Subject: Control glove for our teaching robot hand

Hello,

We build educational robots and sell them to schools and colleges through dealers. Our robot hand needs a control glove: a pupil bends the fingers and thumb and the robot copies each one separately. We expect to sell 300 a year. It is a middle-priced product, so cost matters, but it must survive a classroom.

One right-hand size has to pass from pupil to pupil: palms up to 190 mm round, wrists up to 170 mm, finger roots up to 18 mm across. Fingertips stay free for typing, and fingers must be able to spread. We want at least 75 degrees of bend read at each finger's root and 45 at the thumb's, in steps of 1 degree or finer. Thumbs sit differently, so allow about 10 degrees of setting there. Teachers want the class to see how a movement becomes a reading.

Closing a finger should take no more than 8 N. Pupils will clench hard against the end of travel, so allow 30 N on every digit. Plan for 500,000 closures, indoors and dry. On the hand it should weigh no more than 250 g and rise no more than 65 mm above the back of the hand, or it tires the arm and catches on desks.

The robot listens over Bluetooth, and we load software over USB. Our chargers suit 7.4 V packs. Please keep consumption within 0.5 W and give us four hours on a charge.

Dealers will show the glove on a counter, so include a display hand with fingers that can be posed. They also do the repairs, with screwdrivers and small spanners, and should be able to change one digit's mechanism without soldering.

We are a small workshop that assembles by hand. There is no budget for moulds or press tools.

Regards,
Product manager

---

**What the hand does to it**

The glove drives nothing. The wearer supplies the motion, and I have to read five bends without getting in the way. The light case is ordinary use, under 8 N at a finger. The heavy case is a clench of 30 N on each digit with the mechanism at its end of travel. The heavy case sizes the structure.

A fabric glove with bend strips would be light, but it needs a size range and hides how it works. A sensor beside each knuckle has no room: the fingers' linkages stand 21 to 22.5 mm apart, so an 18 mm finger leaves 3 to 4.5 mm, and a small potentiometer body is 7 mm high. I therefore put an open frame on the back of the hand, with a linkage reaching forward to a loop at the root of each digit. The tips stay free, and one frame fits many hands.

**From finger to reading**

Each finger pulls a small plate on a 38 mm ball link. The link tips a rocker whose front ball is 52 mm from its pivot. A second ball, 16 mm from the pivot, drives a 32 mm link to a 10 mm crank on an upright potentiometer. Balls at both ends of every link let a finger spread without twisting the sensor.

I could drop the second link and put the sensor on the rocker's pivot. But this potentiometer needs 22.5 mm from its board to the end of its shaft, more than the 21 mm to the next rocker, and all five would hang on wires. With upright shafts, all five solder to one board and no wire moves. The price is a reading that isn't linear, which calibration has to correct.

The index sensor turns 80.5 degrees for 102 degrees of finger. A ten-bit converter over 280 degrees resolves 0.27 degrees of shaft, or about 0.35 degrees of finger on average.

If the sensor drags with 8 mN m, the rear link carries about 1.5 N at its worst angle, 35 degrees off the crank's line seen from above and sloping by 25. Through the 16 mm arm that is at most 0.5 N at the front ball's full lever and 0.9 N at a 27 mm lever. Two crossed springs on each finger take up the play in the balls. At about 0.04 N/mm they pull 0.5 and 0.7 N as fitted. Even added together, this stays well under 8 N.

**Where a clench stops**

A 30 N pull puts roughly 33 N in the link. At 52 mm that is 1.7 N m on the rocker. If the sensor were the stop, the rear link would carry 1.7 N m / 16.1 mm = 106 N and load the shaft with about 1 N m. So the rocker stops itself: a 5 mm bar between the cheeks of its fork runs in a notch at 10 mm radius. The bar takes 170 N, and over the 4 mm rocker that is 170 / (5 × 4) = 8.5 MPa. The finger rockers swing 61 degrees and stop at least 8 degrees before a crank reaches dead centre.

The rockers and finger plates are 4 mm acetal, which slides well and is tough. Beside the notch a finger rocker's arm is about 11 mm deep, so 33 N × 41 mm / (4 × 11² / 6) gives 17 MPa. At the 50 N that I allow below, the arm sees 25 MPa and the stop bar 13 MPa; acetal yields at about 65 MPa and printed PA12 at about 45 MPa.

Where the link runs at a slant to the finger's pull, its force rises; I allow 50 N. A finger's ball sits 2.5 mm off its plate, so if the clamp went slack its M2 screw would see 125 N mm, or 370 MPa at the thread root. I use stainless A2-70, good for 450 MPa. The thumb's wider balls sit 3 mm off, and the same 50 N would give about 445 MPa. That joint depends on staying clamped. Before release, either its clamping force must be shown to last or the thumb must get the fingers' narrow balls, which bring it down to 370 MPa.

The clench also bends the hand plate and draws the cranks toward dead centre. The plate is 5 mm ABS; 4 mm would have half the stiffness. Each finger's fork has a heel reaching back under the board to spread the load. My estimate for all four fingers clenched is that the ring finger's link is drawn 0.7 mm, with 1.2 mm available. At 4 mm the movement could double and use that up.

**A thumb that can be set**

The thumb's fork stands on a plate that swivels through 12 degrees and is clamped by an M3 screw in a slot, 19.7 mm from the swivel. It swivels on a pan-head screw from below, whose head turns on a flat seat 2.5 mm deep in the hand plate; a cone could wedge there and twist the insert loose. With 300 N of clamp, two faces and friction of 0.13, it holds 1.5 N m. A 30 N side pull at the thumb's front ball makes about 0.7 N m. The ABS round the clamp's insert creeps, though, and below about 140 N the plate would slip, so how often to retighten it has to be found by test. With the thumb open, the ball that drives the sensor stands almost over the swivel, so setting hardly moves the reading there. As the thumb closes the ball travels about 11 mm forward, so the pupil must recalibrate after setting.

**Making 300**

Without moulds, the flat pieces are laser-cut: hand plate, rockers, finger plates and two-layer cranks. Pivots are then reamed and threads tapped. This asks for parts that work as plain outlines, and the linkage suits that. The forks have cheeks, nut pockets and a stop bar, which would take several glued or screwed sheets, so they are printed in PA12. Each rocker turns on a turned brass sleeve 0.5 mm longer than the rocker is thick. The pivot screw can be tight while the rocker stays free.

I buy the ball links, rods, fasteners, pack and potentiometers. The potentiometers have a track rated for a million cycles. The display hand is also bought, with friction knuckles so that a dealer can pose it.

**Power, straps and putting it together**

The board stands on 12 mm pillars, and a 52 × 30 × 8 mm pack lies between it and the hand plate, under an insulating sheet. Its supply leads go round the rear edge to a screw terminal, and cable ties take the strain. The Bluetooth module lies with its antenna on a tongue of the board, with air on three sides. The USB socket opens at the rear edge, where a plug 12.4 mm wide and 6.5 mm high stays more than 6 mm from the supply leads, the cranks and the wrist strap. The switch stands just ahead of the socket. Hook-and-loop straps 15 mm wide hold palm and wrist, and 8 mm loops hold the digits. All screws from below are sunk flush, with 3 mm foam over the contact areas.

Each digit is built on the bench as a unit. Plate, pillars, pack and board go together first. The units follow from the thumb across: a finger's fork slides heel-first under the board until its tab drops into the plate, and two screws hold it. Then the crank goes on its shaft and the rear link on its rocker. The pads follow, and the straps and loops are threaded last, on the hand.

**Check against the request**

- Bend, 75 and 45 degrees: met on the display hand, where the least finger range is 83 degrees and the thumb has 51. On a wearer it depends on the loop and is to be tested. The index closes to 87 degrees with the plate's ball 28 mm ahead of the knuckle, but I estimate only 69 at 35 mm. Loops must sit near the root.
- Steps of 1 degree: about 0.35 on average for the index; to be tested at both ends of travel on all digits.
- Finger spread: allowed by the balls; to be tested on real hands.
- Thumb setting: met, 12 degrees, with recalibration; how long the clamp holds is to be tested.
- Closing force, 8 N: estimated well below; to be tested.
- 30 N clench: the rocker and stop bar have margin. Plate flexing and the thumb's screws are the weak spots; to be tested with all digits loaded.
- 500,000 closures: the sensors are rated for 1,000,000; for balls, pivots and springs it isn't shown yet; to be tested.
- Mass, 250 g: about 225 g estimated; to be weighed.
- Height, 65 mm: met, 57 mm with the hand fully open.
- Fit: met. The straps take palms to 210 mm, wrists to 200 and digits to 21. Larger adult hands need longer tape.
- Free fingertips and visible mechanism: met.
- Bluetooth and USB: both are on the board, and a plug clears the linkage and straps; to be tested.
- Supply: a freshly charged pack gives 8.4 V, and 60 mA would then take 0.504 W, just over the limit. So the software must set the radio to send at lower power, and the board may take 59 mA at most: 8.4 V × 59 mA = 0.496 W, and 0.44 W at the nominal 7.4 V. That may cost range; draw and range are to be tested. 600 mAh / 59 mA gives 10 hours, met. The pack is a 7.4 V one, as your chargers need, but its plug has still to be matched to theirs.
- Posable display hand: met.
- Repair: met. With the palm strap off, a digit's linkage changes without soldering. Hexagon sockets would need keys of 2 and 0.9 mm, so the sunk screws have a cross recess and the cranks' set screws a slot. Once the rear link is off its rocker, the crank turns until its set screw faces the screwdriver. Each finger's fork has a screw wholly or partly under the glued knuckle pad, so the pad has a 7 mm hole over each and stays on. A worn potentiometer would need soldering, so dealers must be able to order the board complete, which a screwdriver changes but which costs more than one sensor.
- 300 a year without moulds or press tools: met.
- Classroom knocks: open; a fall from a desk onto the rockers is to be tried before release.
- Cost: not costed. Parts and assembly hours must be priced for 300 a year before you set a selling price.

design.py (build123d, millimetres) builds the pieces and their assembly, and ends with product, the parts list, where each made piece names the folder of its shop programs. Its other words: bodies: what moves as one, the first standing still; joins: how the copies of a body hold; joints: a tree, each at 0 in the pose drawn; stops: copies that meet at the end of a range; loops: pins that close a linkage; springs: their two ends; cables: drawn only; order: each copy with the way it comes from, and how far; show: about six seconds of the product at work; bends: pressed aside as the other moves; in_place: wound, tied or threaded where it sits; yearly: how many are made in a year; spec: the ratings, loads, sizes and flows of such a product. Part 1 of 2:

FILE: design.py
"""Five-finger linkage control glove, worn by its display hand."""

from functools import cache
from math import acos, asin, atan2, copysign, cos, degrees, hypot, pi, radians, sin, sqrt, tan, tau

from build123d import *


# The glove's own frame: x toward the little finger, y toward the fingertips, z out of the back of
# the hand; its origin is on top of the board, under the middle finger's sensor.
GLOVE = Pos(3, -46.5, 104) * Rot(0, 0, -1) * Rot(0, 11, 0) * Rot(105.5, 0, 0)
DIGITS = ("index", "middle", "ring", "little", "thumb")
FINGERS = DIGITS[:4]

# Stock and fasteners
SHEET = 4
CRANK_SHEET = 5
M2, M2_CLEAR = 2, 2.2
M3, M3_CLEAR = 3, 3.2
PAN_HEADS = {M2: (4, 1.6), M3: (5.6, 2.4)}  # ISO 7045
SUNK_HEAD, SUNK_CROSS = 6.3, (3, 0.7, 2.6)  # ISO 7046, M3; the cross is half as deep as its last size
NUT_FLATS, NUT_HIGH, THIN_NUT_HIGH, LOCK_NUT_HIGH = 4, 1.6, 1, 2.8  # ISO 4032, ISO 4035 and DIN 985, M2
NUT_CHAMFER = 0.25
INSERT, INSERT_LONG = 4, 4  # heat-set, M3
WASHER, WASHER_OUTER = 0.5, 7  # ISO 7089, M3
CUT_PLAY, SLOT_CORNER, LEAD_IN = 0.3, 0.5, 0.3

# Board
BOARD = 1.6
ANTENNA_TONGUE = [(28.5, -50), (28.5, -54.5), (42, -54.5), (42, -43)]  # bare of copper, with air on three sides
BOARD_OUTLINE = [(-32, -50), *ANTENNA_TONGUE, (44, -41), (44, -13), (22, 1), (12, 4), (9.5, 9), (-8.5, 9), (-28, -2), (-32, -12)]  # rear edge
BOARD_CORNER = 1.5
PILLARS = [(-27.5, -21), (10, 0), (35, -31), (16, -45.5)]
PILLAR_HIGH, PILLAR_FLATS = 12, 5
TERMINAL_AT, TERMINAL_PITCH, TERMINAL_SIZE = (-9, -44), 5, (10, 7.5, 10)
TERMINAL_HOLE, TERMINAL_ENTRY = 1.3, 3.5
RADIO_AT, RADIO_SIZE, RADIO_ANTENNA = (35.25, -46.75), (10.5, 15.5, 2), 4  # antenna to the rear, on the tongue
USB_AT, USB_SIZE = (7, -46.8), (9, 7.4, 3.2)  # opens to the rear, 0.5 beyond the board's edge
USB_LUGS, USB_LUG_ROW, USB_LUG, USB_LUG_SLOT = (8.9, 4.2), 1, (0.3, 1.2), (0.6, 1.8)
SWITCH_AT, SWITCH_SIZE, SWITCH_PITCH, SWITCH_LUGS = (7, -38), (8.6, 4.3, 4.7), 2, 8.2
SWITCH_HOLE, SWITCH_LUG_HOLE = 0.8, 1.5
SLIDER, SLIDER_HIGH, SLIDER_TRAVEL = 2, 4, 2
PIN_BELOW = 3.2

# Sensors: 9 mm upright potentiometers (RK09K pattern), 6 mm shaft with a flat at 4.5, which faces +x at mid travel
SENSOR_AT = {"index": (-19.5, -7.5), "middle": (0, 0), "ring": (19.5, -7.5), "little": (37, -18.5), "thumb": (-24.5, -36)}
SENSOR_SIZE = (10, 12, 7)
SENSOR_COLLAR, SENSOR_COLLAR_HIGH = 8, 1.2
SENSOR_DIMPLE, SENSOR_DIMPLES, SENSOR_TAB = 1, (7.5, 8.5), (3, 0.6, 2.5)
SENSOR_PITCH, SENSOR_PIN_ROW, SENSOR_LUGS, SENSOR_LUG_ROW = 2.5, -7.5, 8.8, -0.5
SENSOR_HOLE, SENSOR_LUG_SLOT = 1, (1.8, 2.1)
SHAFT, SHAFT_FLAT, SHAFT_FOOT, SHAFT_TOP = 6, 1.5, 2, 22.5

# Cranks
CRANK_RADIUS = 10
HUB_Z = 18
ARM_Z = HUB_Z + CRANK_SHEET
HUB_ROUND, CRANK_LOBE, CRANK_TIP = 5.5, 2.5, 2.8
CRANK_SCREWS = [(0.8, -5.4), (0.8, 5.4)]  # a little toward the tip, so that the next finger's link passes the hub
HUB_LOBE, HUB_PLAY, SET_SCREW = 2, 0.2, 4

# Ball links: M2 ball ends with a 4.8 ball, whose flange is clamped on the plastic. The fingers' front links take long ends with a narrow ball
BALL, BALL_NECK = 4.8, 2.8
BALL_WIDE, NARROW_WIDE = 5, 4
BALL_FLANGE, NARROW_FLANGE, BALL_FLANGE_HIGH = 5.5, 4.5, 0.5
BALL_LONG, BALL_HIGH = BALL_WIDE + BALL_FLANGE_HIGH, BALL_WIDE / 2 + BALL_FLANGE_HIGH
NARROW_LONG, NARROW_HIGH = NARROW_WIDE + BALL_FLANGE_HIGH, NARROW_WIDE / 2 + BALL_FLANGE_HIGH
EYE, EYE_WIDE = 7, 2.2
SHORT_END, LONG_END = 16, 19
END_HEX, END_FLATS, END_THREAD = 7, 3.3, 6.3
REAR_LINK, FINGER_LINK, THUMB_LINK = 2 * SHORT_END, 2 * LONG_END, 47
ROD, THUMB_ROD = 10, 25
END_TWIST = -12  # of a finger's lower end on its rod, which keeps the plate's ball within 18 degrees of square over the stroke

# Hand plate, pads and battery. Every screw from below is sunk flush. The battery slides out to the rear once the rear pillar, wrist strap and cable ties are off
DECK_Z = -BOARD - PILLAR_HIGH
HAND_SHEET = 5  # stiff, so that a fist on the stops doesn't draw the cranks over dead centre
OPENING = 3.6  # the narrowest that the laser cuts in it
UNDER_Z = DECK_Z - HAND_SHEET
HAND_PLATE_OUTLINE = [(-33, -52.5), (34, -52.5), (42, -41), (44.5, -10), (44.5, 18.5), (28.5, 18.5), (24, 28.5), (8, 28.5), (2.5, 34.5), (-13.5, 34.5), (-16.5, 27), (-38.5, 26), (-37.5, -8.5),
                      (-41, -11.5), (-52, -11.5), (-52, -36), (-48, -42), (-43, -42), (-41, -38), (-35, -38.5)]
PLATE_CORNER = 2
PAD, PAD_CORNER, PAD_HOLE = 3, 5, 7  # the hole lets a screwdriver through the knuckle pad to a bracket screw
PAD_SIZE, PAD_AT, KNUCKLE_PAD_FROM = (62, 29), (0, -18.5), 13  # between the straps, and under the whole front edge
BATTERY_SIZE, BATTERY_CORNER, BATTERY_AT = (52, 30, 8), 2, (5, -18.5)
INSULATOR = 0.5
PLUG_AT, PLUG_SIZE = (50.5, -20.5, -11.5), (8, 5.8, 3.5)
LEAD = 1.2
TIES = [(TERMINAL_AT[0], -43, 0), (37.5, PLUG_AT[1], 90)]  # x, y, turn: strain relief of the supply and charging leads
TIE_BAND, TIE_HEAD, TIE_BAR, TIE_SLOT = (1, 2.5), (4.5, 4.5, 3.5), 3, (OPENING, OPENING)

# Straps: one round the palm and one round the wrist, each threaded over two bars of the hand plate
TAPE = 1.5
STRAP_WIDE, STRAP_BAR = 15, 3
STRAP_SLOT = (OPENING, STRAP_WIDE + 1)
STRAP_BARS = {"palm": (4.5, -16, 28), "wrist": (-41.5, -25, 26)}  # y, and x of the left and the right bar
STRAP_RIGHT = {"palm": [(-4, -32, 25.5), (13, -40.5, 14.5)], "wrist": [(1, -27, 30.2), (12.5, -39.5, 16.2)]}  # x, z, radius: under the hand and round its edge
STRAP_LEFT = {"palm": [(-21.25, -17.3, -3), (-26.5, -27.3, 7), (-19.5, -40.5, 14.5)], "wrist": [(-10, -39.5, 16.2)]}  # and back round the thumb's side
STRAP_START, TAIL_LIFT, STRAP_TAIL = -15, 3, 20  # for a palm of up to 210 round and a wrist of up to 200

# Brackets: forks that carry each rocker on both sides. The pivot screw draws the cheeks tight on the sleeve, and the rocker turns on that
PIVOT_AT = {"index": (-27, 11), "middle": (-4.5, 20), "ring": (17.5, 13.5), "little": (38.5, 2.5), "thumb": (-49.5, -22)}
PIVOT_HIGH, THUMB_PIVOT_HIGH, THUMB_FAN = 18, 19, 26
PIVOT_BORE, SLEEVE_PLAY, END_PLAY = 5, 0.06, 0.5
FORK_GAP = SHEET + END_PLAY
FORK_WIDE, FORK_TOP, FORK_SHOULDER, FORK_LEAD_IN = 11, 5, 2, 0.5
NUT_POCKET, NUT_PLAY = 1.6, 0.1  # the pocket alone keeps the lock nut from turning
BRACKET_FOOT, BRACKET_FLOOR, BRACKET_SCREWS = (-9, 13), 6, [(0.5, -12), (0, 9)]  # behind and ahead of the pivot
HEEL = 8  # square, round the rear screw: it reaches under the board and keeps the hand plate flat beside the strap's slots
TAB, TAB_HIGH, TAB_AT = 4, 3, 2
STOP_BAR, STOP_RADIUS, STOP_WALL = 5, 10, 1  # between the cheeks, where it runs in a notch of the rocker and takes 170 N at 1.7 N m
STOP_ANGLE, THUMB_STOP_ANGLE = -30, -90

SWIVEL_AT, SWIVEL_RANGE = (5.5, 3), (-8, 4)
SWIVEL_BORE, SWIVEL_SEAT = 6, 2.5  # in the hand plate from below, for the swivel screw's pan head
CLAMP_AT, CLAMP_BOSS = (-3.5, -14.5), 6.5
SWIVEL_OUTLINE = [(-5.5, -14.5), (3, -14.5), (10, -9), (14, 8), (10.5, 13), (2.5, 12), (2.5, 8), (-5.5, 8)]
THUMB_FOOT, THUMB_CHEEK, HEAD_POCKET = (-9, 8), 6.5, 4.5
INSERT_HOLE_DEEP = 6.5

# Rockers, about their pivot: x forward, y up
ROCKER = {"front": (48, 20.5), "rear": (7, 14.5), "anchor": (55, 24.5)}
THUMB_ROCKER = {"front": (26.5, -5), "rear": (8, 13.5), "anchor": (33.5, -5.5)}
ROCKER_HUB, ROCKER_BOSS, ROCKER_EAR, ROCKER_NOSE, THUMB_EAR = 5, 4, 4, 3, 3.5
NOSE_STEP, BOSS_STEP = (50, 27, -2), (40, 30.5, -8)  # hollows in the top edge: x, y, radius
TAIL, TAIL_RADIUS, TAIL_ANGLE = 2, 9.5, 27.5  # behind the notch
# The index closes to 104 degrees with the plate's ball 22 ahead of the knuckle, to 92 at 26 and to 87 at 28; up to 35 ahead, the link meets the stop with a lever of 27 or more
TIP_RANGE, THUMB_TIP_RANGE = (-4, 57), (-19, 33)  # open hand, and fist: the notch's ends meet the stop bar, 8 degrees or more before a crank's dead centre
ROCKER_TIP = {"index": 0.5, "middle": 0.5, "ring": 10, "little": 4, "thumb": 0}

# Finger plates, about their ball: x forward, y up
PLATE_ANCHOR = (5, 4)  # far enough forward to clear the link of a straight finger
PLATE_CROWN, THUMB_CROWN = (1.5, 1.5, 7.3), (1, 0.5, 8.5)
PLATE_SLOT, THUMB_SLOT = (1.5, -6.5), (2, -9)
LOOP_WIDE = 8
LOOP_SLOT, SLOT_WALL = 2 * TAPE, 2.5
LINK_SET = {"index": (88.5, 3.5), "middle": (93.5, 2.5), "ring": (102, 2), "little": (97, 4.5), "thumb": (80.5, -5.5)}  # drop, lean
PLATE_SET = {"index": (-4, 2, -1), "middle": (-3, 5, 9), "ring": (-7, 7, 24), "little": (2, 11, 21), "thumb": (27, -7, 16)}  # yaw, roll, tip

# Loops, 90 to 125 long, for digits of up to 21 across: the digit's seat (x, y, radius) from the middle of the top edge of the plate's slot,
# the way that the tape leaves its lap, and its free tail
LOOPS = {"index": ((2.4, -14.6, 8.3), 20, 2), "middle": ((3.2, -14.2, 8.4), -60, 21), "ring": ((0.4, -16.4, 7.1), 75, 2), "little": ((3, -37.6, 7.8), -30, 2), "thumb": ((2.2, -13.6, 7.5), 65, 10)}
LOOP_TURNED = ("ring", "little")  # wound the other way round
LOOP_FLAT, LOOP_START = 4.6, -115

# Springs, crossed in pairs to take up the play of the balls, and how far the screws' heads stand off the plates. A finger's eyes swing just under the heads,
# where a nut or the thread keeps them; the short spring lies outside the long one, and their coils pass 0.3 or more apart
SPRING_OUTER, SPRING_WIRE = 2.5, 0.25
SPRINGS = {"short": (36.7, 24, 76), "rocker": (44.7, 26, 84), "thumb": (46.3, 28, 92)}  # fitted and free length over the eyes, coils; the eyes are drawn out by 1 at fitting to clear the heads
EYE_ROOM, EYE_IN, THUMB_EYE_OUT = 2 * SPRING_WIRE, SPRING_WIRE, 1.5
FRONT_SCREW_OUT, PLATE_SCREW_OUT = 8.5, NARROW_LONG + THIN_NUT_HIGH + EYE_ROOM
LONG_ANCHOR_OUT, NOSE_ANCHOR_OUT, THUMB_ANCHOR_OUT = 8.8, 4, 6  # not drawn tight: a nylon patch locks them in the plate, and the eye's nut on them

FOOT = [(0, 37.3, 0), (2, 37.3, 0), (6, 36, 0), (16, 31.5, 1), (30, 25, 3.5)]  # height, radius, set back
PALM = [(-58, -15, 30, -53, -20.5, 2.2), (-47, -23.5, 28.5, -56, -22.2, 2.4), (-35, -26, 28.5, -57, -22, 2.4), (-19, -33, 28, -59, -21.7, 2.7), (-3, -33.5, 27, -56.5, -21.8, 2.7), (13, -34, 26.5, -56, -21.8, 2.7),
        (27, -35, 23, -52, -22.1, 2.7), (36, -35, 16, -45, -22.2, 2.8), (41, -28, 9, -41, -22.4, 2.8), (44.5, -21, 1, -37, -24, 2.5)]  # y, x0, x1, z0, z1, fullness
PALM_HOLLOW_AT, PALM_HOLLOW = (-12, 28, -55), 15
THUMB_BALL = [(-30, 9, 9), (-14, 2, 11.5), (0, 0, 9.5)]  # behind the thumb's knuckle: along, inward, radius
DIGIT_ROWS = {  # along, across, up, radius, from the seat in the loop; the first row is the knuckle
    "index": [(-27.5, -2.5, -3.5, 8.8), (0, 0, 0, 8.3), (22.5, 3, 3, 7.7), (36.5, 5.5, 6, 6.7), (46, 6, 7.5, 6.1), (56, 7.5, 9, 5.3)],
    "middle": [(-26.5, -2.5, -6.5, 8.8), (-13, -1, -2.5, 8), (0, 0, 0, 7.9), (17.5, 0.5, 2, 8.2), (32, 0, 5, 7.4), (47.5, -0.5, 8, 6.3), (63.5, 1, 11.5, 5.3)],
    "ring": [(-29.5, -2, -2, 7.4), (-14.5, -0.5, -0.5, 7), (0, 0.5, 1, 6.6), (13.5, 0, -7, 6.9), (25.5, -2, -19, 6.7), (36, -4.5, -33.5, 5.8), (45.5, -9.5, -49, 4.6)],
    "little": [(-19, -8, 5, 6.6), (-9.5, -3, 7, 6.2), (0, 1, 4, 5.8), (7, 2, -2.5, 6), (13, 2, -9, 6.1), (19.5, 0, -15.5, 5.8), (26.5, -3.5, -21.5, 4.8)],
    "thumb": [(-21, -4, 1.5, 9.5), (0, 0, 0, 7.3), (17.5, 0, -4, 7.6), (29.5, 0.5, -9, 7.6), (37, 0, -12.5, 6.6), (45, -2, -16, 4.2)]}
KNUCKLE_SET = {"index": (17, -1), "middle": (18, -2), "ring": (21, -3), "little": (15, 5), "thumb": (-16, -5)}  # yaw, roll of the axis: the fingers close side by side
KNUCKLE_GAP, SOCKET_LONG, SOCKET_ROUND, SOCKET_SWEEP = 0.6, 40, 0.9, (-0.05, 0.15, 0.85, 1.15)
DIGIT_STEPS = 6
NAIL_LONG, NAIL_BACK, NAIL_PROUD = 12, 4, 0.4
NAIL_FACES = {**dict.fromkeys(FINGERS, (0.2, 0, 1)), "thumb": (-1, 0, 0.2)}
CURL = {"index": (-10, 92), "middle": (-9, 90), "ring": (-23.5, 71), "little": (-17, 66), "thumb": (-26, 25)}
ROCKER_RANGE = {digit: tuple(tip - ROCKER_TIP[digit] for tip in (TIP_RANGE if digit in FINGERS else THUMB_TIP_RANGE)) for digit in DIGITS}
SENSOR_RANGE = {"index": (-7.8, 72.7), "middle": (-7.8, 74.2), "ring": (-22.1, 61), "little": (-13.5, 67.6), "thumb": (-28.7, 45)}

STANDING = (Align.CENTER, Align.CENTER, Align.MIN)
FLIP = Rot(180, 0, 0)
DECK, UNDER = GLOVE * Pos(0, 0, DECK_Z), GLOVE * Pos(0, 0, UNDER_Z)


def point(frame, x, y, z=0):
    return (frame * Pos(x, y, z)).position


def way(frame, x, y, z):
    return point(frame, x, y, z) - frame.position


def polar(r, angle):
    return r * cos(radians(angle)), r * sin(radians(angle))


def heading(a, b):
    """Of the tangent from circle a to circle b, each (x, y, r), which keeps both on its left; a negative r lies on its right."""
    return atan2(b[1] - a[1], b[0] - a[0]) + asin((a[2] - b[2]) / hypot(b[0] - a[0], b[1] - a[1]))


def turning(r, come, go):
    return (go - come) % tau if r > 0 else -((come - go) % tau)


def wrap(circle, come, go):
    """Start, middle and end of the arc between two tangents."""
    x, y, r = circle
    return [Vector(x + r * sin(t), y - r * cos(t)) for t in (come + k * turning(r, come, go) for k in (0, 0.5, 1))]


def belt(circles):
    """Each circle with the headings in and out of a band that runs anticlockwise round them all."""
    runs = list(map(heading, circles, circles[1:] + circles[:1]))
    return list(zip(circles, runs[-1:] + runs, runs))


def belt_face(circles):
    arcs = [wrap(*bend) for bend in belt(circles)]
    edges = [Edge.make_three_point_arc(*arc) for arc in arcs] + [Edge.make_line(a[2], b[0]) for a, b in zip(arcs, arcs[1:] + arcs[:1])]
    return Face(Wire(edges))


class Chain:
    """Where the pieces of one digit's linkage stand. On brackets, rockers and plates x is forward, y up and z across, from the middle of the sheet."""

    def __init__(self, digit):
        self.digit, self.thumb = digit, digit == "thumb"
        self.side = side = 1 if self.thumb else -1
        self.holes = holes = THUMB_ROCKER if self.thumb else ROCKER
        self.foot = Pos(*PIVOT_AT[digit]) * Rot(0, 0, THUMB_FAN * self.thumb)
        self.pivot = DECK * self.foot * upright(THUMB_PIVOT_HIGH if self.thumb else PIVOT_HIGH)
        self.rocker = self.pivot * Rot(0, 0, -ROCKER_TIP[digit])
        link, front_high = (THUMB_LINK, BALL_HIGH) if self.thumb else (FINGER_LINK, NARROW_HIGH)
        self.rear_ball, self.front_ball = (face(self.rocker, holes[hole], side, high) * FLIP for hole, high in (("rear", BALL_HIGH), ("front", front_high)))

        self.sensor = GLOVE * Pos(*SENSOR_AT[digit])
        ball_z = ARM_Z - BALL_HIGH
        x, y, z = (self.sensor.inverse() * self.rear_ball).position
        run, far = sqrt(REAR_LINK**2 - (z - ball_z) ** 2), hypot(x, y)
        self.crank = self.sensor * Rot(0, 0, degrees(atan2(y, x) + acos((far**2 + CRANK_RADIUS**2 - run**2) / (2 * far * CRANK_RADIUS))))
        self.crank_ball = self.crank * Pos(CRANK_RADIUS, 0, ball_z)

        (drop, lean), (yaw, roll, tip) = LINK_SET[digit], PLATE_SET[digit]
        ball_at = self.front_ball.position + way(GLOVE * Rot(-drop, 0, lean), 0, link, 0)
        self.plate_ball = Location(ball_at, (GLOVE * Rot(0, 0, yaw) * Rot(0, roll, 0) * Rot(-tip, 0, 0) * Plane.YZ.location).orientation)
        self.plate = self.plate_ball * Pos(0, 0, SHEET / 2 + front_high)
        slot = THUMB_SLOT if self.thumb else PLATE_SLOT
        turned = Rot(0, 180 * (digit in LOOP_TURNED), 0)
        loop = self.plate * Pos(slot[0], slot[1] + LOOP_SLOT / 2) * Rot(0, -90, 0) * turned
        self.loop = loop * Pos(0, 0, -LOOP_WIDE / 2)
        self.seat = loop * Pos(*LOOPS[digit][0][:2]) * turned * Rot(-90, 0, 0)
        (knuckle, root), (yaw, roll) = (point(self.seat, across, along, up) for along, across, up, _ in DIGIT_ROWS[digit][:2]), KNUCKLE_SET[digit]
        self.knuckle, self.root = Axis(knuckle, way(GLOVE * Rot(0, 0, -yaw) * Rot(0, roll, 0), -1, 0, 0)), (root - knuckle).normalized()

        self.balls = [self.rear_ball, self.crank_ball, self.front_ball, self.plate_ball]
        lower_end = aimed(Location(ball_at, self.front_ball.orientation), self.front_ball.position) * Rot(0 if self.thumb else END_TWIST, 0, 0)
        self.ends = [*(aimed(a, b.position) for a, b in zip(self.balls, (self.crank_ball, self.rear_ball, self.plate_ball))), lower_end]
        if self.thumb:
            eyes = {"thumb": (face(self.rocker, holes["anchor"], 1, THUMB_EYE_OUT), face(self.plate, PLATE_ANCHOR, -1, THUMB_ANCHOR_OUT - EYE_IN))}
        else:
            eyes = {"short": (face(self.rocker, holes["front"], -1, FRONT_SCREW_OUT - EYE_IN), face(self.plate, PLATE_ANCHOR, -1, LONG_ANCHOR_OUT - EYE_IN)),
                    "rocker": (face(self.rocker, holes["anchor"], -1, NOSE_ANCHOR_OUT - EYE_IN), face(self.plate, (0, 0), -1, PLATE_SCREW_OUT - EYE_IN))}
        self.eyes = eyes
        self.springs = {kind: between(*pair, SPRINGS[kind][0]) for kind, pair in eyes.items()}


def upright(high):
    """From a fork's foot to its pivot."""
    return Pos(0, 0, high) * Plane.YZ.location


def aimed(stud, target):
    """At the stud, with x toward the target and z as near to the stud's axis as that allows."""
    x, z = (target - stud.position).normalized(), way(stud, 0, 0, 1)
    return Plane(stud.position, x_dir=x, z_dir=z - x * z.dot(x)).location


def face(plate, at, side, out=0):
    """On the left (-1) or right (1) face of a plate, or so far off it, looking away from it."""
    return plate * Pos(*at, side * (SHEET / 2 + out)) * (FLIP if side < 0 else Location())


def between(stud, other, length):
    """For a rod or spring of that length along z, midway between two studs."""
    gap = (other.position - stud.position).length
    return aimed(stud, other.position) * Pos((gap - length) / 2, 0, 0) * Plane.YZ.location


CHAINS = {digit: Chain(digit) for digit in DIGITS}


# ---------------------------------------------------------------- frame

def on_deck(digit, *spots):
    """Where spots of a digit's bracket lie on the hand plate."""
    return [tuple(point(CHAINS[digit].foot, *spot))[:2] for spot in spots]


BRACKET_HOLES = [at for digit in FINGERS for at in on_deck(digit, *BRACKET_SCREWS)]
SWIVEL_HOLE, CLAMP_HOLE = on_deck("thumb", SWIVEL_AT, CLAMP_AT)
SUNK_HOLES = [*PILLARS, *BRACKET_HOLES]


def hand_outline():
    with BuildSketch() as s:
        Polygon(*HAND_PLATE_OUTLINE, align=None)
        fillet(s.vertices(), PLATE_CORNER)
    return s.sketch


def make_hand_plate():
    outline = hand_outline()
    with BuildPart() as p:
        with BuildSketch():
            add(outline)
            with Locations(*[at for digit in FINGERS for at in on_deck(digit, (0, TAB_AT))]):
                Rectangle(TAB + CUT_PLAY, TAB + CUT_PLAY, mode=Mode.SUBTRACT)
            with Locations(*[(x, y) for y, *bars in STRAP_BARS.values() for x in bars]), GridLocations(STRAP_BAR + STRAP_SLOT[0], 0, 2, 1):
                RectangleRounded(*STRAP_SLOT, SLOT_CORNER, mode=Mode.SUBTRACT)
            with Locations(*[Pos(x, y) * Rot(0, 0, turn) for x, y, turn in TIES]), GridLocations(TIE_BAR + TIE_SLOT[0], 0, 2, 1):
                Rectangle(*TIE_SLOT, mode=Mode.SUBTRACT)
        extrude(amount=HAND_SHEET)
        with Locations(*[Pos(*at) * FLIP for at in SUNK_HOLES]):
            CounterSinkHole(M3_CLEAR / 2, SUNK_HEAD / 2, counter_sink_angle=90)
        with Locations(Pos(*SWIVEL_HOLE) * FLIP):
            CounterBoreHole(M3_CLEAR / 2, SWIVEL_BORE / 2, SWIVEL_SEAT)
        with Locations(CLAMP_HOLE):
            Hole(INSERT / 2)
    return p.part


def fork(crown, foot, floor, high, stop_angle, right):
    """About the pivot: two cheeks on a floor, a pocket for the nut in the left one, and the stop bar between them."""
    (rear, front), top, r = foot, floor - high, FORK_SHOULDER
    cheek = belt_face([*crown, (rear + r, top, r), (front - r, top, r)])
    with BuildPart() as p:
        with BuildSketch(Plane.XY.offset(-FORK_WIDE / 2)):
            add(cheek)
            with Locations((rear, -high)):
                Rectangle(front - rear, floor, align=(Align.MIN, Align.MIN))
        extrude(amount=FORK_WIDE / 2 + right)
        with Locations((0, top)):
            Box(4 * high, 2 * high, FORK_GAP, align=(Align.CENTER, Align.MIN, Align.CENTER), mode=Mode.SUBTRACT)
        chamfer(p.edges().filter_by(Plane.XY).filter_by_position(Axis.Z, -FORK_GAP / 2, FORK_GAP / 2).filter_by_position(Axis.Y, top + r / 2, high), FORK_LEAD_IN)
        with Locations(polar(STOP_RADIUS, stop_angle)):
            Cylinder(STOP_BAR / 2, FORK_GAP)
        with BuildSketch(Plane.XY.offset(-FORK_WIDE / 2)):
            RegularPolygon((NUT_FLATS + NUT_PLAY) / 2, 6, major_radius=False)
        extrude(amount=NUT_POCKET, mode=Mode.SUBTRACT)
        chamfer(p.edges(Select.LAST).group_by(Axis.Z)[0], LEAD_IN)
        Hole(M2_CLEAR / 2)
    return p.part


def make_bracket():
    crown = [(*polar(STOP_RADIUS, STOP_ANGLE), STOP_BAR / 2 + STOP_WALL), (0, 0, FORK_TOP)]
    cheeks = upright(PIVOT_HIGH) * fork(crown, BRACKET_FOOT, BRACKET_FLOOR, PIVOT_HIGH, STOP_ANGLE, FORK_WIDE / 2)
    with BuildPart() as p:
        add(cheeks)
        with Locations((0, TAB_AT, -TAB_HIGH)):
            Box(TAB, TAB, TAB_HIGH, align=STANDING)
        chamfer(p.edges().group_by(Axis.Z)[0], FORK_LEAD_IN)
        with Locations(BRACKET_SCREWS[0]):
            Box(HEEL, HEEL, BRACKET_FLOOR, align=STANDING)
        with Locations(*BRACKET_SCREWS):
            Cylinder(INSERT / 2, BRACKET_FLOOR, align=STANDING, mode=Mode.SUBTRACT)
    return p.part


def make_swivel_plate():
    right = FORK_GAP / 2 + THUMB_CHEEK
    cheeks = upright(THUMB_PIVOT_HIGH) * fork([(0, 0, FORK_TOP)], THUMB_FOOT, SHEET, THUMB_PIVOT_HIGH, THUMB_STOP_ANGLE, right)
    low, middle, high = (Vector(SWIVEL_AT) + (Vector(CLAMP_AT) - Vector(SWIVEL_AT)).rotate(Axis.Z, -a) for a in (SWIVEL_RANGE[0], sum(SWIVEL_RANGE) / 2, SWIVEL_RANGE[1]))
    with BuildPart() as p:
        with BuildSketch() as s:
            Polygon(*SWIVEL_OUTLINE, align=None)
            fillet(s.vertices(), PLATE_CORNER)
            with Locations(middle):
                Circle(CLAMP_BOSS)
            SlotArc(Edge.make_three_point_arc(low, middle, high), M3 + CUT_PLAY, mode=Mode.SUBTRACT)
        extrude(amount=SHEET)
        add(cheeks)
        with Locations(upright(THUMB_PIVOT_HIGH) * Pos(0, 0, right)):
            Hole(HEAD_POCKET / 2, right - FORK_WIDE / 2)
        with Locations(SWIVEL_AT):
            Cylinder(INSERT / 2, INSERT_HOLE_DEEP, align=STANDING, mode=Mode.SUBTRACT)
    return p.part


def slab(size, corner, thick):
    with BuildPart() as p:
        with BuildSketch():
            RectangleRounded(*size, corner)
        extrude(amount=thick)
    return p.part


def make_pad():
    return slab(PAD_SIZE, PAD_CORNER, PAD)


def make_knuckle_pad():
    outline = hand_outline()
    with BuildPart() as p:
        with BuildSketch():
            add(outline)
            split(bisect_by=Plane.ZX.offset(KNUCKLE_PAD_FROM))
            with Locations(*BRACKET_HOLES):
                Circle(PAD_HOLE / 2, mode=Mode.SUBTRACT)
        extrude(amount=PAD)
    return p.part


def make_insulator():
    return slab(BATTERY_SIZE[:2], BATTERY_CORNER, INSULATOR)


def tape_bends(circles, starts, leaves, lapped=1):
    """Each bend of a tape that goes round these circles and laps itself on the first few: its circle and the headings in and out."""
    circles = [*circles, *((x, y, r + TAPE) for x, y, r in circles[:lapped])]
    runs = [radians(starts), *map(heading, circles, circles[1:]), radians(leaves)]
    return list(zip(circles, runs, runs[1:]))


def loop_bends(digit):
    seat, leaves, _ = LOOPS[digit]
    return tape_bends([seat, (LOOP_FLAT / 2, -2 * TAPE, TAPE), (-LOOP_FLAT / 2, -2 * TAPE, TAPE)], LOOP_START, leaves)


def strap_bends(strap):
    """Round the hand's right edge, over a bar, along the back of the hand, over the other bar, and round again."""
    _, left, right = STRAP_BARS[strap]
    over, under = DECK_Z - 2 * TAPE / 3, UNDER_Z - TAPE / 8
    right_bar, left_bar = ([(x + side * (STRAP_BAR - TAPE) / 2, over, TAPE) for side in (1, -1)] for x in (right, left))
    back = [(x, under, -2 * TAPE) for x in (right_bar[1][0] - 3 * TAPE, left_bar[0][0] + 3 * TAPE)]
    up_the_side = degrees(heading(STRAP_RIGHT[strap][-1], right_bar[0]))
    return tape_bends([*STRAP_RIGHT[strap], *right_bar, *back, *left_bar, *STRAP_LEFT[strap]], STRAP_START, up_the_side - TAIL_LIFT, len(STRAP_RIGHT[strap]))


def wound_tape(bends, tail, wide):
    inner, outer = ([wrap((x, y, r + out), come, go) for (x, y, r), come, go in bends] for out in (0, TAPE))
    free = Vector(cos(bends[-1][2]), sin(bends[-1][2])) * tail
    inner_next, outer_next = ([arc[0] for arc in arcs[1:]] + [arcs[-1][2] + free] for arcs in (inner, outer))
    with BuildPart() as p:
        with BuildSketch():
            for near, far, near_end, far_end in zip(inner, outer, inner_next, outer_next):
                with BuildLine():
                    ThreePointArc(*near)
                    Polyline(near[2], near_end, far_end, far[2])
                    ThreePointArc(*far)
                    Line(far[0], near[0])
                make_face()
        extrude(amount=wide)
    return p.part


def make_palm_strap():
    return wound_tape(strap_bends("palm"), STRAP_TAIL, STRAP_WIDE)


def make_wrist_strap():
    return wound_tape(strap_bends("wrist"), STRAP_TAIL, STRAP_WIDE)


def make_loop(digit):
    return wound_tape(loop_bends(digit), LOOPS[digit][2], LOOP_WIDE)


def make_index_loop():
    return make_loop("index")


def make_middle_loop():
    return make_loop("middle")


def make_ring_loop():
    return make_loop("ring")


def make_little_loop():
    return make_loop("little")


def make_thumb_loop():
    return make_loop("thumb")


# ---------------------------------------------------------------- linkage

def rocker(outline, holes):
    with BuildPart() as p:
        extrude(outline, SHEET, dir=(0, 0, 1))
        Hole(PIVOT_BORE / 2)
        with Locations(holes["front"], holes["rear"]):
            Hole(M2_CLEAR / 2)
        with Locations(holes["anchor"]):
            Hole(M2 / 2)
    return p.part


def notched_hub(stop_angle, tips):
    """The circles of a rocker's outline from its hub, round its tail and through the notch that the stop bar runs in."""
    ends = [stop_angle + tip for tip in tips]
    return [(0, 0, ROCKER_HUB), (*polar(TAIL_RADIUS, ends[0] - TAIL_ANGLE), TAIL), *((*polar(STOP_RADIUS, end), -STOP_BAR / 2) for end in ends)]


def make_finger_rocker():
    front, rear, anchor = ROCKER.values()
    boss = (*front, ROCKER_BOSS)
    return rocker(belt_face([*notched_hub(STOP_ANGLE, TIP_RANGE), boss, (*anchor, ROCKER_NOSE), NOSE_STEP, boss, BOSS_STEP, (*rear, ROCKER_EAR)]), ROCKER)


def make_thumb_rocker():
    front, rear, anchor = THUMB_ROCKER.values()
    return rocker(belt_face([*notched_hub(THUMB_STOP_ANGLE, THUMB_TIP_RANGE), (*front, ROCKER_BOSS), (*anchor, ROCKER_NOSE), (*rear, THUMB_EAR)]), THUMB_ROCKER)


def digit_plate(crown, slot):
    outline = belt_face([crown, *((slot[0] + side * LOOP_WIDE / 2, slot[1], LOOP_SLOT / 2 + SLOT_WALL) for side in (-1, 1))])
    with BuildPart() as p:
        with BuildSketch():
            add(outline)
            with Locations(slot):
                SlotCenterToCenter(LOOP_WIDE, LOOP_SLOT, mode=Mode.SUBTRACT)
        extrude(amount=SHEET)
        Hole(M2_CLEAR / 2)
        with Locations(PLATE_ANCHOR):
            Hole(M2 / 2)
    return p.part


def make_finger_plate():
    return digit_plate(PLATE_CROWN, PLATE_SLOT)


def make_thumb_plate():
    return digit_plate(THUMB_CROWN, THUMB_SLOT)


def make_crank_arm():
    low, high = CRANK_SCREWS
    outline = belt_face([(CRANK_RADIUS, 0, CRANK_TIP), (*high, CRANK_LOBE), (0, 0, HUB_ROUND), (*low, CRANK_LOBE)])
    with BuildPart() as p:
        extrude(outline, CRANK_SHEET, dir=(0, 0, 1))
        with Locations((CRANK_RADIUS, 0), *CRANK_SCREWS):
            Hole(M2_CLEAR / 2)
    return p.part


def make_crank_hub():
    low, high = CRANK_SCREWS
    outline = belt_face([(0, 0, HUB_ROUND), (*high, HUB_LOBE), (0, 0, HUB_ROUND), (*low, HUB_LOBE)])
    with BuildPart() as p:
        extrude(outline, CRANK_SHEET, dir=(0, 0, 1))
        with BuildSketch():
            Circle((SHAFT + HUB_PLAY) / 2)
            split(bisect_by=Plane.YZ.offset(-SHAFT_FLAT - HUB_PLAY / 2))
        extrude(amount=CRANK_SHEET, mode=Mode.SUBTRACT)
        with Locations(*CRANK_SCREWS):
            Hole(M2 / 2)
        with BuildSketch(Plane.YZ), Locations((0, CRANK_SHEET / 2)):
            Circle(M2 / 2)
        extrude(amount=-HUB_ROUND, mode=Mode.SUBTRACT)
    return p.part


def make_pivot_sleeve():
    with BuildPart() as p:
        Cylinder((PIVOT_BORE - SLEEVE_PLAY) / 2, FORK_GAP, align=STANDING)
        chamfer(p.edges().filter_by(GeomType.CIRCLE), LEAD_IN)
        Hole(M2_CLEAR / 2)
    return p.part


def ring(outer, bore, high):
    with BuildPart() as p:
        Cylinder(outer / 2, high, align=STANDING)
        Hole(bore / 2)
    return p.part


def spring(kind):
    return ring(SPRING_OUTER, SPRING_OUTER - 2 * SPRING_WIRE, SPRINGS[kind][0])  # the room that coils and eyes take


def make_short_spring():
    return spring("short")


def make_rocker_spring():
    return spring("rocker")


def make_thumb_spring():
    return spring("thumb")


# ---------------------------------------------------------------- board

def sensor_pins():
    return [(k * SENSOR_PITCH, SENSOR_PIN_ROW) for k in (-1, 0, 1)]


def make_board():
    with BuildPart() as p:
        with BuildSketch() as s:
            Polygon(*BOARD_OUTLINE, align=None)
            fillet(s.vertices(), BOARD_CORNER)
            with Locations(*PILLARS):
                Circle(M3_CLEAR / 2, mode=Mode.SUBTRACT)
            with Locations(*SENSOR_AT.values()):
                with Locations(*sensor_pins()):
                    Circle(SENSOR_HOLE / 2, mode=Mode.SUBTRACT)
                with Locations((0, SENSOR_LUG_ROW)), GridLocations(SENSOR_LUGS, 0, 2, 1):
                    SlotOverall(SENSOR_LUG_SLOT[1], SENSOR_LUG_SLOT[0], rotation=90, mode=Mode.SUBTRACT)
            with Locations(TERMINAL_AT), GridLocations(TERMINAL_PITCH, 0, 2, 1):
                Circle(TERMINAL_HOLE / 2, mode=Mode.SUBTRACT)
            with Locations(SWITCH_AT):
                with GridLocations(SWITCH_PITCH, 0, 3, 1):
                    Circle(SWITCH_HOLE / 2, mode=Mode.SUBTRACT)
                with GridLocations(SWITCH_LUGS, 0, 2, 1):
                    Circle(SWITCH_LUG_HOLE / 2, mode=Mode.SUBTRACT)
            with Locations(USB_AT), Locations((0, USB_LUG_ROW)), GridLocations(*USB_LUGS, 2, 2):
                SlotOverall(USB_LUG_SLOT[1], USB_LUG_SLOT[0], rotation=90, mode=Mode.SUBTRACT)
        extrude(amount=BOARD)
    return p.part


# ---------------------------------------------------------------- bought parts

def make_sensor_case():
    wide, long, high = SENSOR_SIZE
    with BuildPart() as p:
        Box(wide, long, high, align=STANDING)
        fillet(p.edges().filter_by(Axis.X).group_by(Axis.Z)[-1], 0.6)
        with Locations((0, long / 2, 0)), GridLocations(wide, 0, 2, 1):
            Box(4, 2, 2.5, align=STANDING, mode=Mode.SUBTRACT)
        with Locations((0, long / 2, 0)):
            Box(*SENSOR_TAB, align=STANDING)
        with Locations((0, 0, high)):
            Cylinder(SENSOR_COLLAR / 2, SENSOR_COLLAR_HIGH, align=STANDING)
            with GridLocations(*SENSOR_DIMPLES, 2, 2):
                Hole(SENSOR_DIMPLE / 2, 0.3)
        with Locations((0, 0, SHAFT_FOOT)):
            Cylinder(SHAFT / 2 + 0.04, high, align=STANDING, mode=Mode.SUBTRACT)
        with Locations(*sensor_pins()):
            with Locations((0, 0, -PIN_BELOW)):
                Box(0.8, 0.3, PIN_BELOW + 2, align=STANDING)
            with Locations((0, 0.75, 2)):
                Box(0.8, 1.8, 0.3, align=STANDING)
        with Locations((0, SENSOR_LUG_ROW, -PIN_BELOW)), GridLocations(SENSOR_LUGS, 0, 2, 1):
            Box(0.5, 1.6, PIN_BELOW, align=STANDING)
    return p.part


def make_sensor_shaft():
    with BuildPart() as p:
        with Locations((0, 0, SHAFT_FOOT)):
            Cylinder(SHAFT / 2, SHAFT_TOP - SHAFT_FOOT, align=STANDING)
        chamfer(p.edges().filter_by(GeomType.CIRCLE).sort_by(Axis.Z)[-1], 0.5)
        with Locations((-SHAFT_FLAT, 0, HUB_Z)):
            Box(SHAFT, SHAFT, SHAFT_TOP, align=(Align.MAX, Align.CENTER, Align.MIN), mode=Mode.SUBTRACT)
    return p.part


def make_terminal():
    wide, long, high = TERMINAL_SIZE
    with BuildPart() as p:
        Box(wide, long, high, align=STANDING)
        chamfer(p.edges().filter_by(Axis.X).group_by(Axis.Z)[-1], 1)
        with GridLocations(TERMINAL_PITCH, 0, 2, 1):
            with Locations((0, 0, high)):
                Hole(1.8, 1.5)
                Box(0.6, 3.2, 4.2, mode=Mode.SUBTRACT)
            with Locations((0, -long / 2, TERMINAL_ENTRY)):
                Box(3, long, 3, mode=Mode.SUBTRACT)
            with Locations((0, long / 2, high - 3)):
                Box(0.6, 1.2, 2, mode=Mode.SUBTRACT)
            with Locations((0, 0, -PIN_BELOW)):
                Cylinder(0.5, PIN_BELOW, align=STANDING)
    return p.part


def make_switch_case():
    with BuildPart() as p:
        Box(*SWITCH_SIZE, align=STANDING)
        with Locations((0, 0, SWITCH_SIZE[2] - SLIDER)):
            Box(SLIDER + SLIDER_TRAVEL, SLIDER + 0.1, SLIDER, align=STANDING, mode=Mode.SUBTRACT)
        with Locations((0, 0, -PIN_BELOW)):
            with GridLocations(SWITCH_PITCH, 0, 3, 1):
                Box(0.5, 0.3, PIN_BELOW, align=STANDING)
            with GridLocations(SWITCH_LUGS, 0, 2, 1):
                Box(0.4, 1.2, PIN_BELOW, align=STANDING)
    return p.part


def make_switch_slider():
    with BuildPart() as p:
        Box(SLIDER, SLIDER, SLIDER + SLIDER_HIGH, align=STANDING)
    return p.part


def make_bluetooth_module():
    """With its antenna toward -y, clear of the screening can."""
    wide, long, high = RADIO_SIZE
    with BuildPart() as p:
        Box(wide, long, 0.8, align=STANDING)
        with Locations((0, RADIO_ANTENNA / 2, 0)):
            Box(wide - 0.6, long - RADIO_ANTENNA - 0.6, high, align=STANDING)
    return p.part


def make_usb_socket():
    """USB-C, open toward -y, with four lugs through the board."""
    wide, long, high = USB_SIZE
    with BuildPart() as p:
        with BuildSketch(Plane.XZ), Locations((0, high / 2)):
            RectangleRounded(wide, high, 1.2)
        extrude(amount=long / 2, both=True)
        with BuildSketch(Plane.XZ.offset(long / 2)), Locations((0, high / 2)):
            RectangleRounded(wide - 0.6, high - 0.6, 0.9)
            Rectangle(6.7, 0.7, mode=Mode.SUBTRACT)
        extrude(amount=-6, mode=Mode.SUBTRACT)
        with Locations((0, USB_LUG_ROW, -BOARD)), GridLocations(*USB_LUGS, 2, 2):
            Box(*USB_LUG, BOARD + high / 2, align=STANDING)
    return p.part


def make_battery():
    with BuildPart() as p:
        Box(*BATTERY_SIZE, align=STANDING)
        fillet(p.edges().filter_by(Axis.X), BATTERY_CORNER)
    return p.part


def make_charging_plug():
    long, wide, high = PLUG_SIZE
    with BuildPart() as p:
        Box(long, wide, high)
        with Locations((long / 2, 0, high / 2)):
            Box(3, wide - 2, 1.2, mode=Mode.SUBTRACT)
        with Locations((long / 2, 0, -0.3), (-long / 2, 0, -0.3)), GridLocations(0, 2, 1, 2):
            Box(4, 1.4, 1.4, mode=Mode.SUBTRACT)
    return p.part


def make_pillar():
    with BuildPart() as p:
        with BuildSketch():
            RegularPolygon(PILLAR_FLATS / 2, 6, major_radius=False)
        extrude(amount=PILLAR_HIGH)
        Hole(M3 / 2)
    return p.part


def make_cable_tie():
    """As drawn tight round a bar of the hand plate and two leads."""
    thick, wide = TIE_BAND
    with BuildPart() as p:
        with BuildSketch(Plane.XZ), Locations((0, (HAND_SHEET + LEAD) / 2)):
            RectangleRounded(TIE_BAR + 2 * thick, HAND_SHEET + LEAD + 2 * thick, thick)
            Rectangle(TIE_BAR, HAND_SHEET + LEAD, mode=Mode.SUBTRACT)
        extrude(amount=wide / 2, both=True)
        with Locations((0, 0, HAND_SHEET + LEAD + thick / 2)):
            Box(*TIE_HEAD, align=STANDING)
    return p.part


def make_ball(wide, flange):
    with BuildPart() as p:
        Sphere(BALL / 2)
        Cylinder(BALL, wide, mode=Mode.INTERSECT)
        Cylinder(BALL_NECK / 2, wide)
        with Locations((0, 0, wide / 2)):
            Cylinder(flange / 2, BALL_FLANGE_HIGH, align=STANDING)
        Hole(M2 / 2 + 0.03)
    return p.part


def make_ball_end(long):
    with BuildPart() as p:
        Cylinder(EYE / 2, EYE_WIDE)
        chamfer(p.edges().filter_by(GeomType.CIRCLE), 0.3)
        with BuildSketch(Plane.YZ.offset(EYE / 2 - 1)):
            Rectangle(END_FLATS - 0.5, EYE_WIDE - 0.7)
        with BuildSketch(Plane.YZ.offset(long - END_HEX)):
            Rectangle(END_FLATS - 0.7, END_FLATS - 0.7)
        loft()
        with BuildSketch(Plane.YZ.offset(long - END_HEX)):
            RegularPolygon(END_FLATS / 2, 6, major_radius=False, rotation=30)
        extrude(amount=END_HEX)
        with BuildSketch(Plane.YZ.offset(long)):
            Circle(M2 / 2)
        extrude(amount=-END_THREAD, mode=Mode.SUBTRACT)
        Sphere(BALL / 2 + 0.03, mode=Mode.SUBTRACT)
    return p.part


def make_pan_screw(d, long):
    """ISO 7045."""
    head, high = PAN_HEADS[d]
    with BuildPart() as p:
        Cylinder(head / 2, high, align=STANDING)
        fillet(p.edges().filter_by(GeomType.CIRCLE).sort_by(Axis.Z)[-1], 0.58 * high)
        with Locations((0, 0, high)), PolarLocations(0, 2, angular_range=180):
            Box(0.55 * head, 0.12 * head, 1.2 * high, mode=Mode.SUBTRACT)
        with Locations((0, 0, -long)):
            Cylinder(d / 2, long, align=STANDING)
        chamfer(p.edges().filter_by(GeomType.CIRCLE).sort_by(Axis.Z)[0], 0.12 * d)
    return p.part


def make_sunk_screw(long):
    """ISO 7046, M3."""
    with BuildPart() as p:
        with Locations((0, 0, -long)):
            Cylinder(M3 / 2, long, align=STANDING)
        Cone(M3 / 2, SUNK_HEAD / 2, (SUNK_HEAD - M3) / 2, align=(Align.CENTER, Align.CENTER, Align.MAX))
        chamfer(p.edges().filter_by(GeomType.CIRCLE).sort_by(Axis.Z)[0], 0.1 * M3)
        with PolarLocations(0, 2, angular_range=180):
            Box(*SUNK_CROSS, mode=Mode.SUBTRACT)
    return p.part


def make_insert():
    with BuildPart() as p:
        Cylinder(INSERT / 2, INSERT_LONG, align=(Align.CENTER, Align.CENTER, Align.MAX))
        Hole(M3 / 2)
    return p.part


def make_rod(long):
    with BuildPart() as p:
        Cylinder(M2 / 2, long, align=(Align.CENTER, Align.CENTER, Align.MAX))
    return p.part


def make_set_screw():
    """ISO 4766, M2, with its slot at the top."""
    with BuildPart() as p:
        add(make_rod(SET_SCREW))
        Box(2 * M2, 0.25, 1.4, mode=Mode.SUBTRACT)
    return p.part


def make_nut(d, flats, high, locking=0):
    """ISO 4032 or 4035, or DIN 985 with its locking collar."""
    face_r = 0.48 * flats
    corner_r = face_r + NUT_CHAMFER / tan(radians(30))
    with BuildPart() as p:
        with BuildSketch(Plane.XZ):
            Polygon((0, 0), (face_r, 0), (corner_r, NUT_CHAMFER), (corner_r, high - NUT_CHAMFER), (face_r, high), (0, high), align=None)
        revolve(axis=Axis.Z)
        with BuildSketch():
            RegularPolygon(flats / 2, 6, major_radius=False)
        extrude(amount=high, mode=Mode.INTERSECT)
        if locking:
            with Locations((0, 0, high)):
                Cone(0.475 * flats, 0.4 * flats, locking - high, align=STANDING)
        Hole(d / 2)
    return p.part


# ---------------------------------------------------------------- display hand

def oval(plane, x0, x1, y0, y1, fullness=2, start=0):
    power = lambda v: copysign(abs(v) ** (2 / fullness), v)
    spots = [((x0 + x1) / 2 + (x1 - x0) / 2 * power(cos(t)), (y0 + y1) / 2 + (y1 - y0) / 2 * power(sin(t))) for t in (start + k * tau / 16 for k in range(16))]
    return Wire([Edge.make_spline([plane.from_local_coords(s) for s in spots], periodic=True, parameters=list(range(17)))])


def make_digit(digit):
    """From the back of the knuckle's ball to the tip, with a raised nail."""
    rows, back = DIGIT_ROWS[digit], Vector(NAIL_FACES[digit])
    spine, girth = Edge.make_spline([Vector(x, y, z) for y, x, z, _ in rows]), Edge.make_spline([Vector(y, r) for y, *_, r in rows])
    steps = [k / DIGIT_STEPS for k in range(DIGIT_STEPS + 1)]
    planes = [Plane(spine @ t, x_dir=spine % t * (spine % t).dot(back) - back, z_dir=spine % t) for t in steps]
    radii = [(girth @ t).Y for t in steps]
    tip, last, taper = Plane(spine @ 1, x_dir=spine % 1, z_dir=-planes[-1].x_dir), radii[-1], asin(-(girth % 1).Y)
    rise = (girth @ (1 - NAIL_LONG / girth.length)).Y - last
    with BuildPart(tip) as nail:
        Cone(last + NAIL_PROUD + rise, last + NAIL_PROUD - rise, 2 * NAIL_LONG, rotation=(0, 90, 0))
        with BuildSketch(tip.offset(0.3 * last)), Locations((-NAIL_BACK, 0)):
            SlotOverall(NAIL_LONG, 1.55 * last)
        extrude(amount=2 * last, mode=Mode.INTERSECT)
    with BuildPart() as p:
        add(Solid.make_loft([Wire.make_circle(r, plane) for r, plane in zip(radii, planes)]))
        with Locations(planes[0].location):
            Sphere(radii[0], arc_size2=0, align=None)
        with Locations(planes[-1].offset(-last * tan(taper)).location):
            Sphere(last / cos(taper), arc_size1=degrees(taper), align=None)
        add(nail.part)
    return p.part

def socket(digit):
    """The room that a digit sweeps, from its knuckle's ball outward."""
    c, (low, high), r = CHAINS[digit], CURL[digit], DIGIT_ROWS[digit][0][3] + KNUCKLE_GAP
    first, early, late, last = (c.root.rotate(Axis((0, 0, 0), c.knuckle.direction), low + (high - low) * share) for share in SOCKET_SWEEP)
    plane = Plane(c.knuckle.position, x_dir=early, z_dir=early.cross(late))
    swept = belt_face([(0, 0, r), *((SOCKET_LONG * end.dot(plane.x_dir), SOCKET_LONG * end.dot(plane.y_dir), r) for end in (first, last))])
    with BuildPart() as p:
        extrude(swept, r, both=True)
        fillet(p.edges().filter_by(Plane.XY), SOCKET_ROUND * r)
    return plane.location * p.part


def make_palm():
    sections = [oval(Plane.XY.offset(z), -r, r, back - r, back + r, start=pi / 2) for z, r, back in FOOT]
    sections += [oval(Plane(GLOVE * Pos(0, y, 0) * Rot(-90, 0, 0)), x0, x1, -z1, -z0, full, start=pi / 2) for y, x0, x1, z0, z1, full in PALM]
    knuckle, root = CHAINS["thumb"].knuckle, CHAINS["thumb"].root
    thumb_ball = [Wire.make_circle(r, Plane(knuckle.position + root * along - knuckle.direction * inward, x_dir=root.cross(knuckle.direction), z_dir=root)) for along, inward, r in THUMB_BALL]
    sockets = [socket(digit) for digit in DIGITS]
    with BuildPart() as p:
        add(Solid.make_loft(sections))
        add(Solid.make_loft(thumb_ball))
        with Locations(GLOVE * Pos(*PALM_HOLLOW_AT)):
            Sphere(PALM_HOLLOW, mode=Mode.SUBTRACT)
        for room in sockets:
            add(room, mode=Mode.SUBTRACT)
    return p.part


if __name__ == "__main__":
    chains = list(CHAINS.values())
    fingers, thumb = chains[:4], chains[4]
    FLAT = Pos(0, 0, -SHEET / 2)
    screw, sunk_screw, insert = cache(make_pan_screw), make_sunk_screw(10), make_insert()
    nut, thin_nut, lock_nut = make_nut(2, NUT_FLATS, NUT_HIGH), make_nut(2, NUT_FLATS, THIN_NUT_HIGH), make_nut(2, NUT_FLATS, NUT_HIGH, LOCK_NUT_HIGH)
    bracket, sleeve = make_bracket(), make_pivot_sleeve()
    finger_rocker, finger_plate, arm, hub = make_finger_rocker(), make_finger_plate(), make_crank_arm(), make_crank_hub()
    ball, narrow_ball = make_ball(BALL_WIDE, BALL_FLANGE), make_ball(NARROW_WIDE, NARROW_FLANGE)
    ball_end, long_end, rod, set_screw, pillar = make_ball_end(SHORT_END), make_ball_end(LONG_END), make_rod(ROD), make_set_screw(), make_pillar()
    case, shaft, cable_tie = make_sensor_case(), make_sensor_shaft(), make_cable_tie()
    short_spring, rocker_spring = make_short_spring(), make_rocker_spring()

    assembly = Compound(children=[
        Location() * make_palm(),  # Display hand-1
        chains[0].seat * make_digit("index"),  # Display index-1
        chains[1].seat * make_digit("middle"),  # Display middle-1
        chains[2].seat * make_digit("ring"),  # Display ring-1
        chains[3].seat * make_digit("little"),  # Display little-1
        thumb.seat * make_digit("thumb"),  # Display thumb-1
        UNDER * make_hand_plate(),  # Hand plate-1
        UNDER * Pos(*PAD_AT, -PAD) * make_pad(),  # Pad-1
        UNDER * Pos(0, 0, -PAD) * make_knuckle_pad(),  # Knuckle pad-1
        GLOVE * Pos(0, STRAP_BARS["palm"][0] + STRAP_WIDE / 2) * Rot(90, 0, 0) * make_palm_strap(),  # Palm strap-1
        GLOVE * Pos(0, STRAP_BARS["wrist"][0] + STRAP_WIDE / 2) * Rot(90, 0, 0) * make_wrist_strap(),  # Wrist strap-1
        *[DECK * Pos(*at) * pillar for at in PILLARS],  # Pillar
        *[UNDER * Pos(*at) * FLIP * sunk_screw for at in PILLARS],  # Pillar screw
        DECK * Pos(*BATTERY_AT) * make_battery(),  # Battery-1
        GLOVE * Pos(*PLUG_AT) * make_charging_plug(),  # Charging plug-1
        *[UNDER * Pos(x, y) * Rot(0, 0, turn) * cable_tie for x, y, turn in TIES],  # Cable tie
        DECK * Pos(*BATTERY_AT, BATTERY_SIZE[2]) * make_insulator(),  # Insulator-1
        GLOVE * Pos(0, 0, -BOARD) * make_board(),  # Board-1
        *[GLOVE * Pos(*at) * screw(3, 6) for at in PILLARS],  # Board screw
        GLOVE * Pos(*RADIO_AT) * make_bluetooth_module(),  # Bluetooth module-1
        GLOVE * Pos(*USB_AT) * make_usb_socket(),  # USB socket-1
        GLOVE * Pos(*TERMINAL_AT) * make_terminal(),  # Terminal block-1
        GLOVE * Pos(*SWITCH_AT) * make_switch_case(),  # Switch case-1
        GLOVE * Pos(*SWITCH_AT) * Pos(-SLIDER_TRAVEL / 2, 0, SWITCH_SIZE[2] - SLIDER) * make_switch_slider(),  # Switch slider-1
        *[c.sensor * case for c in chains],  # Potentiometer
        *[c.crank * shaft for c in chains],  # Potentiometer shaft
        *[c.crank * Pos(0, 0, HUB_Z) * hub for c in chains],  # Crank hub
        *[c.crank * Pos(-SHAFT_FLAT - SET_SCREW, 0, HUB_Z + CRANK_SHEET / 2) * Rot(0, -90, 0) * set_screw for c in chains],  # Set screw
        *[c.crank * Pos(0, 0, ARM_Z) * arm for c in chains],  # Crank arm
        *[c.crank * Pos(*at, ARM_Z + CRANK_SHEET) * screw(2, 10) for c in chains for at in CRANK_SCREWS],  # Arm screw
        *[c.crank * Pos(CRANK_RADIUS, 0, ARM_Z + CRANK_SHEET) * screw(2, 16) for c in chains],  # Crank screw
        *[c.crank * Pos(CRANK_RADIUS, 0, ARM_Z - BALL_LONG) * FLIP * lock_nut for c in chains],  # Crank nut
        *[DECK * c.foot * bracket for c in fingers],  # Bracket
        DECK * thumb.foot * make_swivel_plate(),  # Swivel plate-1
        *[DECK * Pos(*at) * FLIP * insert for at in (*BRACKET_HOLES, SWIVEL_HOLE)],  # Insert
        DECK * Pos(*CLAMP_HOLE) * insert,  # Insert-10
        *[UNDER * Pos(*at) * FLIP * sunk_screw for at in BRACKET_HOLES],  # Bracket screw
        UNDER * Pos(*SWIVEL_HOLE, SWIVEL_SEAT) * FLIP * screw(3, 8),  # Swivel screw-1
        DECK * Pos(*CLAMP_HOLE, SHEET) * ring(WASHER_OUTER, M3_CLEAR, WASHER),  # Plain washer-1
        DECK * Pos(*CLAMP_HOLE, SHEET + WASHER) * screw(3, 8),  # Clamp screw-1
        *[c.pivot * Pos(0, 0, -FORK_GAP / 2) * sleeve for c in chains],  # Pivot sleeve
        *[c.pivot * Pos(0, 0, FORK_WIDE / 2) * screw(2, 14) for c in chains],  # Pivot screw
        *[c.pivot * Pos(0, 0, NUT_POCKET - FORK_WIDE / 2) * FLIP * lock_nut for c in chains],  # Pivot nut
        *[c.rocker * FLAT * finger_rocker for c in fingers],  # Finger rocker
        thumb.rocker * FLAT * make_thumb_rocker(),  # Thumb rocker-1
        *[face(c.rocker, c.holes["rear"], -c.side) * screw(2, 14) for c in chains],  # Rear screw
        *[face(c.rocker, c.holes["rear"], c.side, BALL_LONG) * lock_nut for c in chains],  # Rear nut
        *[face(c.rocker, ROCKER["front"], -1, FRONT_SCREW_OUT) * screw(2, 16) for c in fingers],  # Front screw
        *[face(c.rocker, ROCKER["front"], -1, NARROW_LONG) * nut for c in fingers],  # Clamp nut
        *[face(c.rocker, ROCKER["front"], -1, NARROW_LONG + NUT_HIGH) * nut for c in fingers],  # Jam nut
        face(thumb.rocker, THUMB_ROCKER["front"], -1) * screw(2, 14),  # Short front screw-1
        *[face(c.rocker, c.holes["front"], 1, BALL_LONG * c.thumb) * lock_nut for c in chains],  # Front nut
        *[face(c.rocker, ROCKER["anchor"], -1, NOSE_ANCHOR_OUT) * screw(2, 8) for c in fingers],  # Nose anchor screw
        face(thumb.rocker, THUMB_ROCKER["anchor"], 1, THUMB_ANCHOR_OUT) * screw(2, 10),  # Short anchor screw-1
        face(thumb.plate, PLATE_ANCHOR, -1, THUMB_ANCHOR_OUT) * screw(2, 10),  # Short anchor screw-2
        *[face(c.plate, PLATE_ANCHOR, -1, LONG_ANCHOR_OUT) * screw(2, 12) for c in fingers],  # Long anchor screw
        *[face(c.plate, PLATE_ANCHOR, -1, LONG_ANCHOR_OUT - EYE_ROOM - THIN_NUT_HIGH) * thin_nut for c in fingers],  # Eye nut
        *[place * ball for place in (*(place for c in chains for place in c.balls[:2]), *thumb.balls[2:])],  # Link ball
        *[place * narrow_ball for c in fingers for place in c.balls[2:]],  # Narrow ball
        *[place * ball_end for place in (*(place for c in chains for place in c.ends[:2]), *thumb.ends[2:])],  # Ball end
        *[place * long_end for c in fingers for place in c.ends[2:]],  # Long ball end
        *[between(c.crank_ball, c.rear_ball, -ROD) * rod for c in chains],  # Rear rod
        *[between(c.plate_ball, c.front_ball, -ROD) * rod for c in fingers],  # Front rod
        between(thumb.plate_ball, thumb.front_ball, -THUMB_ROD) * make_rod(THUMB_ROD),  # Thumb rod-1
        *[c.plate * FLAT * finger_plate for c in fingers],  # Finger plate
        thumb.plate * FLAT * make_thumb_plate(),  # Thumb plate-1
        *[face(c.plate, (0, 0), -1, BALL_LONG if c.thumb else PLATE_SCREW_OUT) * screw(2, 14) for c in chains],  # Plate screw
        *[face(c.plate, (0, 0), -1, NARROW_LONG) * thin_nut for c in fingers],  # Plate clamp nut
        *[face(c.plate, (0, 0), 1) * lock_nut for c in chains],  # Plate nut
        *[c.springs["short"] * short_spring for c in fingers],  # Short spring
        *[c.springs["rocker"] * rocker_spring for c in fingers],  # Rocker spring
        thumb.springs["thumb"] * make_thumb_spring(),  # Thumb spring-1
        chains[0].loop * make_index_loop(),  # Index loop-1
        chains[1].loop * make_middle_loop(),  # Middle loop-1
        chains[2].loop * make_ring_loop(),  # Ring loop-1
        chains[3].loop * make_little_loop(),  # Little loop-1
        thumb.loop * make_thumb_loop(),  # Thumb loop-1
    ])


# ---------------------------------------------------------------- product

def plastic(folder, material="acetal (POM)"):
    return {"folder": folder, "material": material, "finish": "black plastic"}
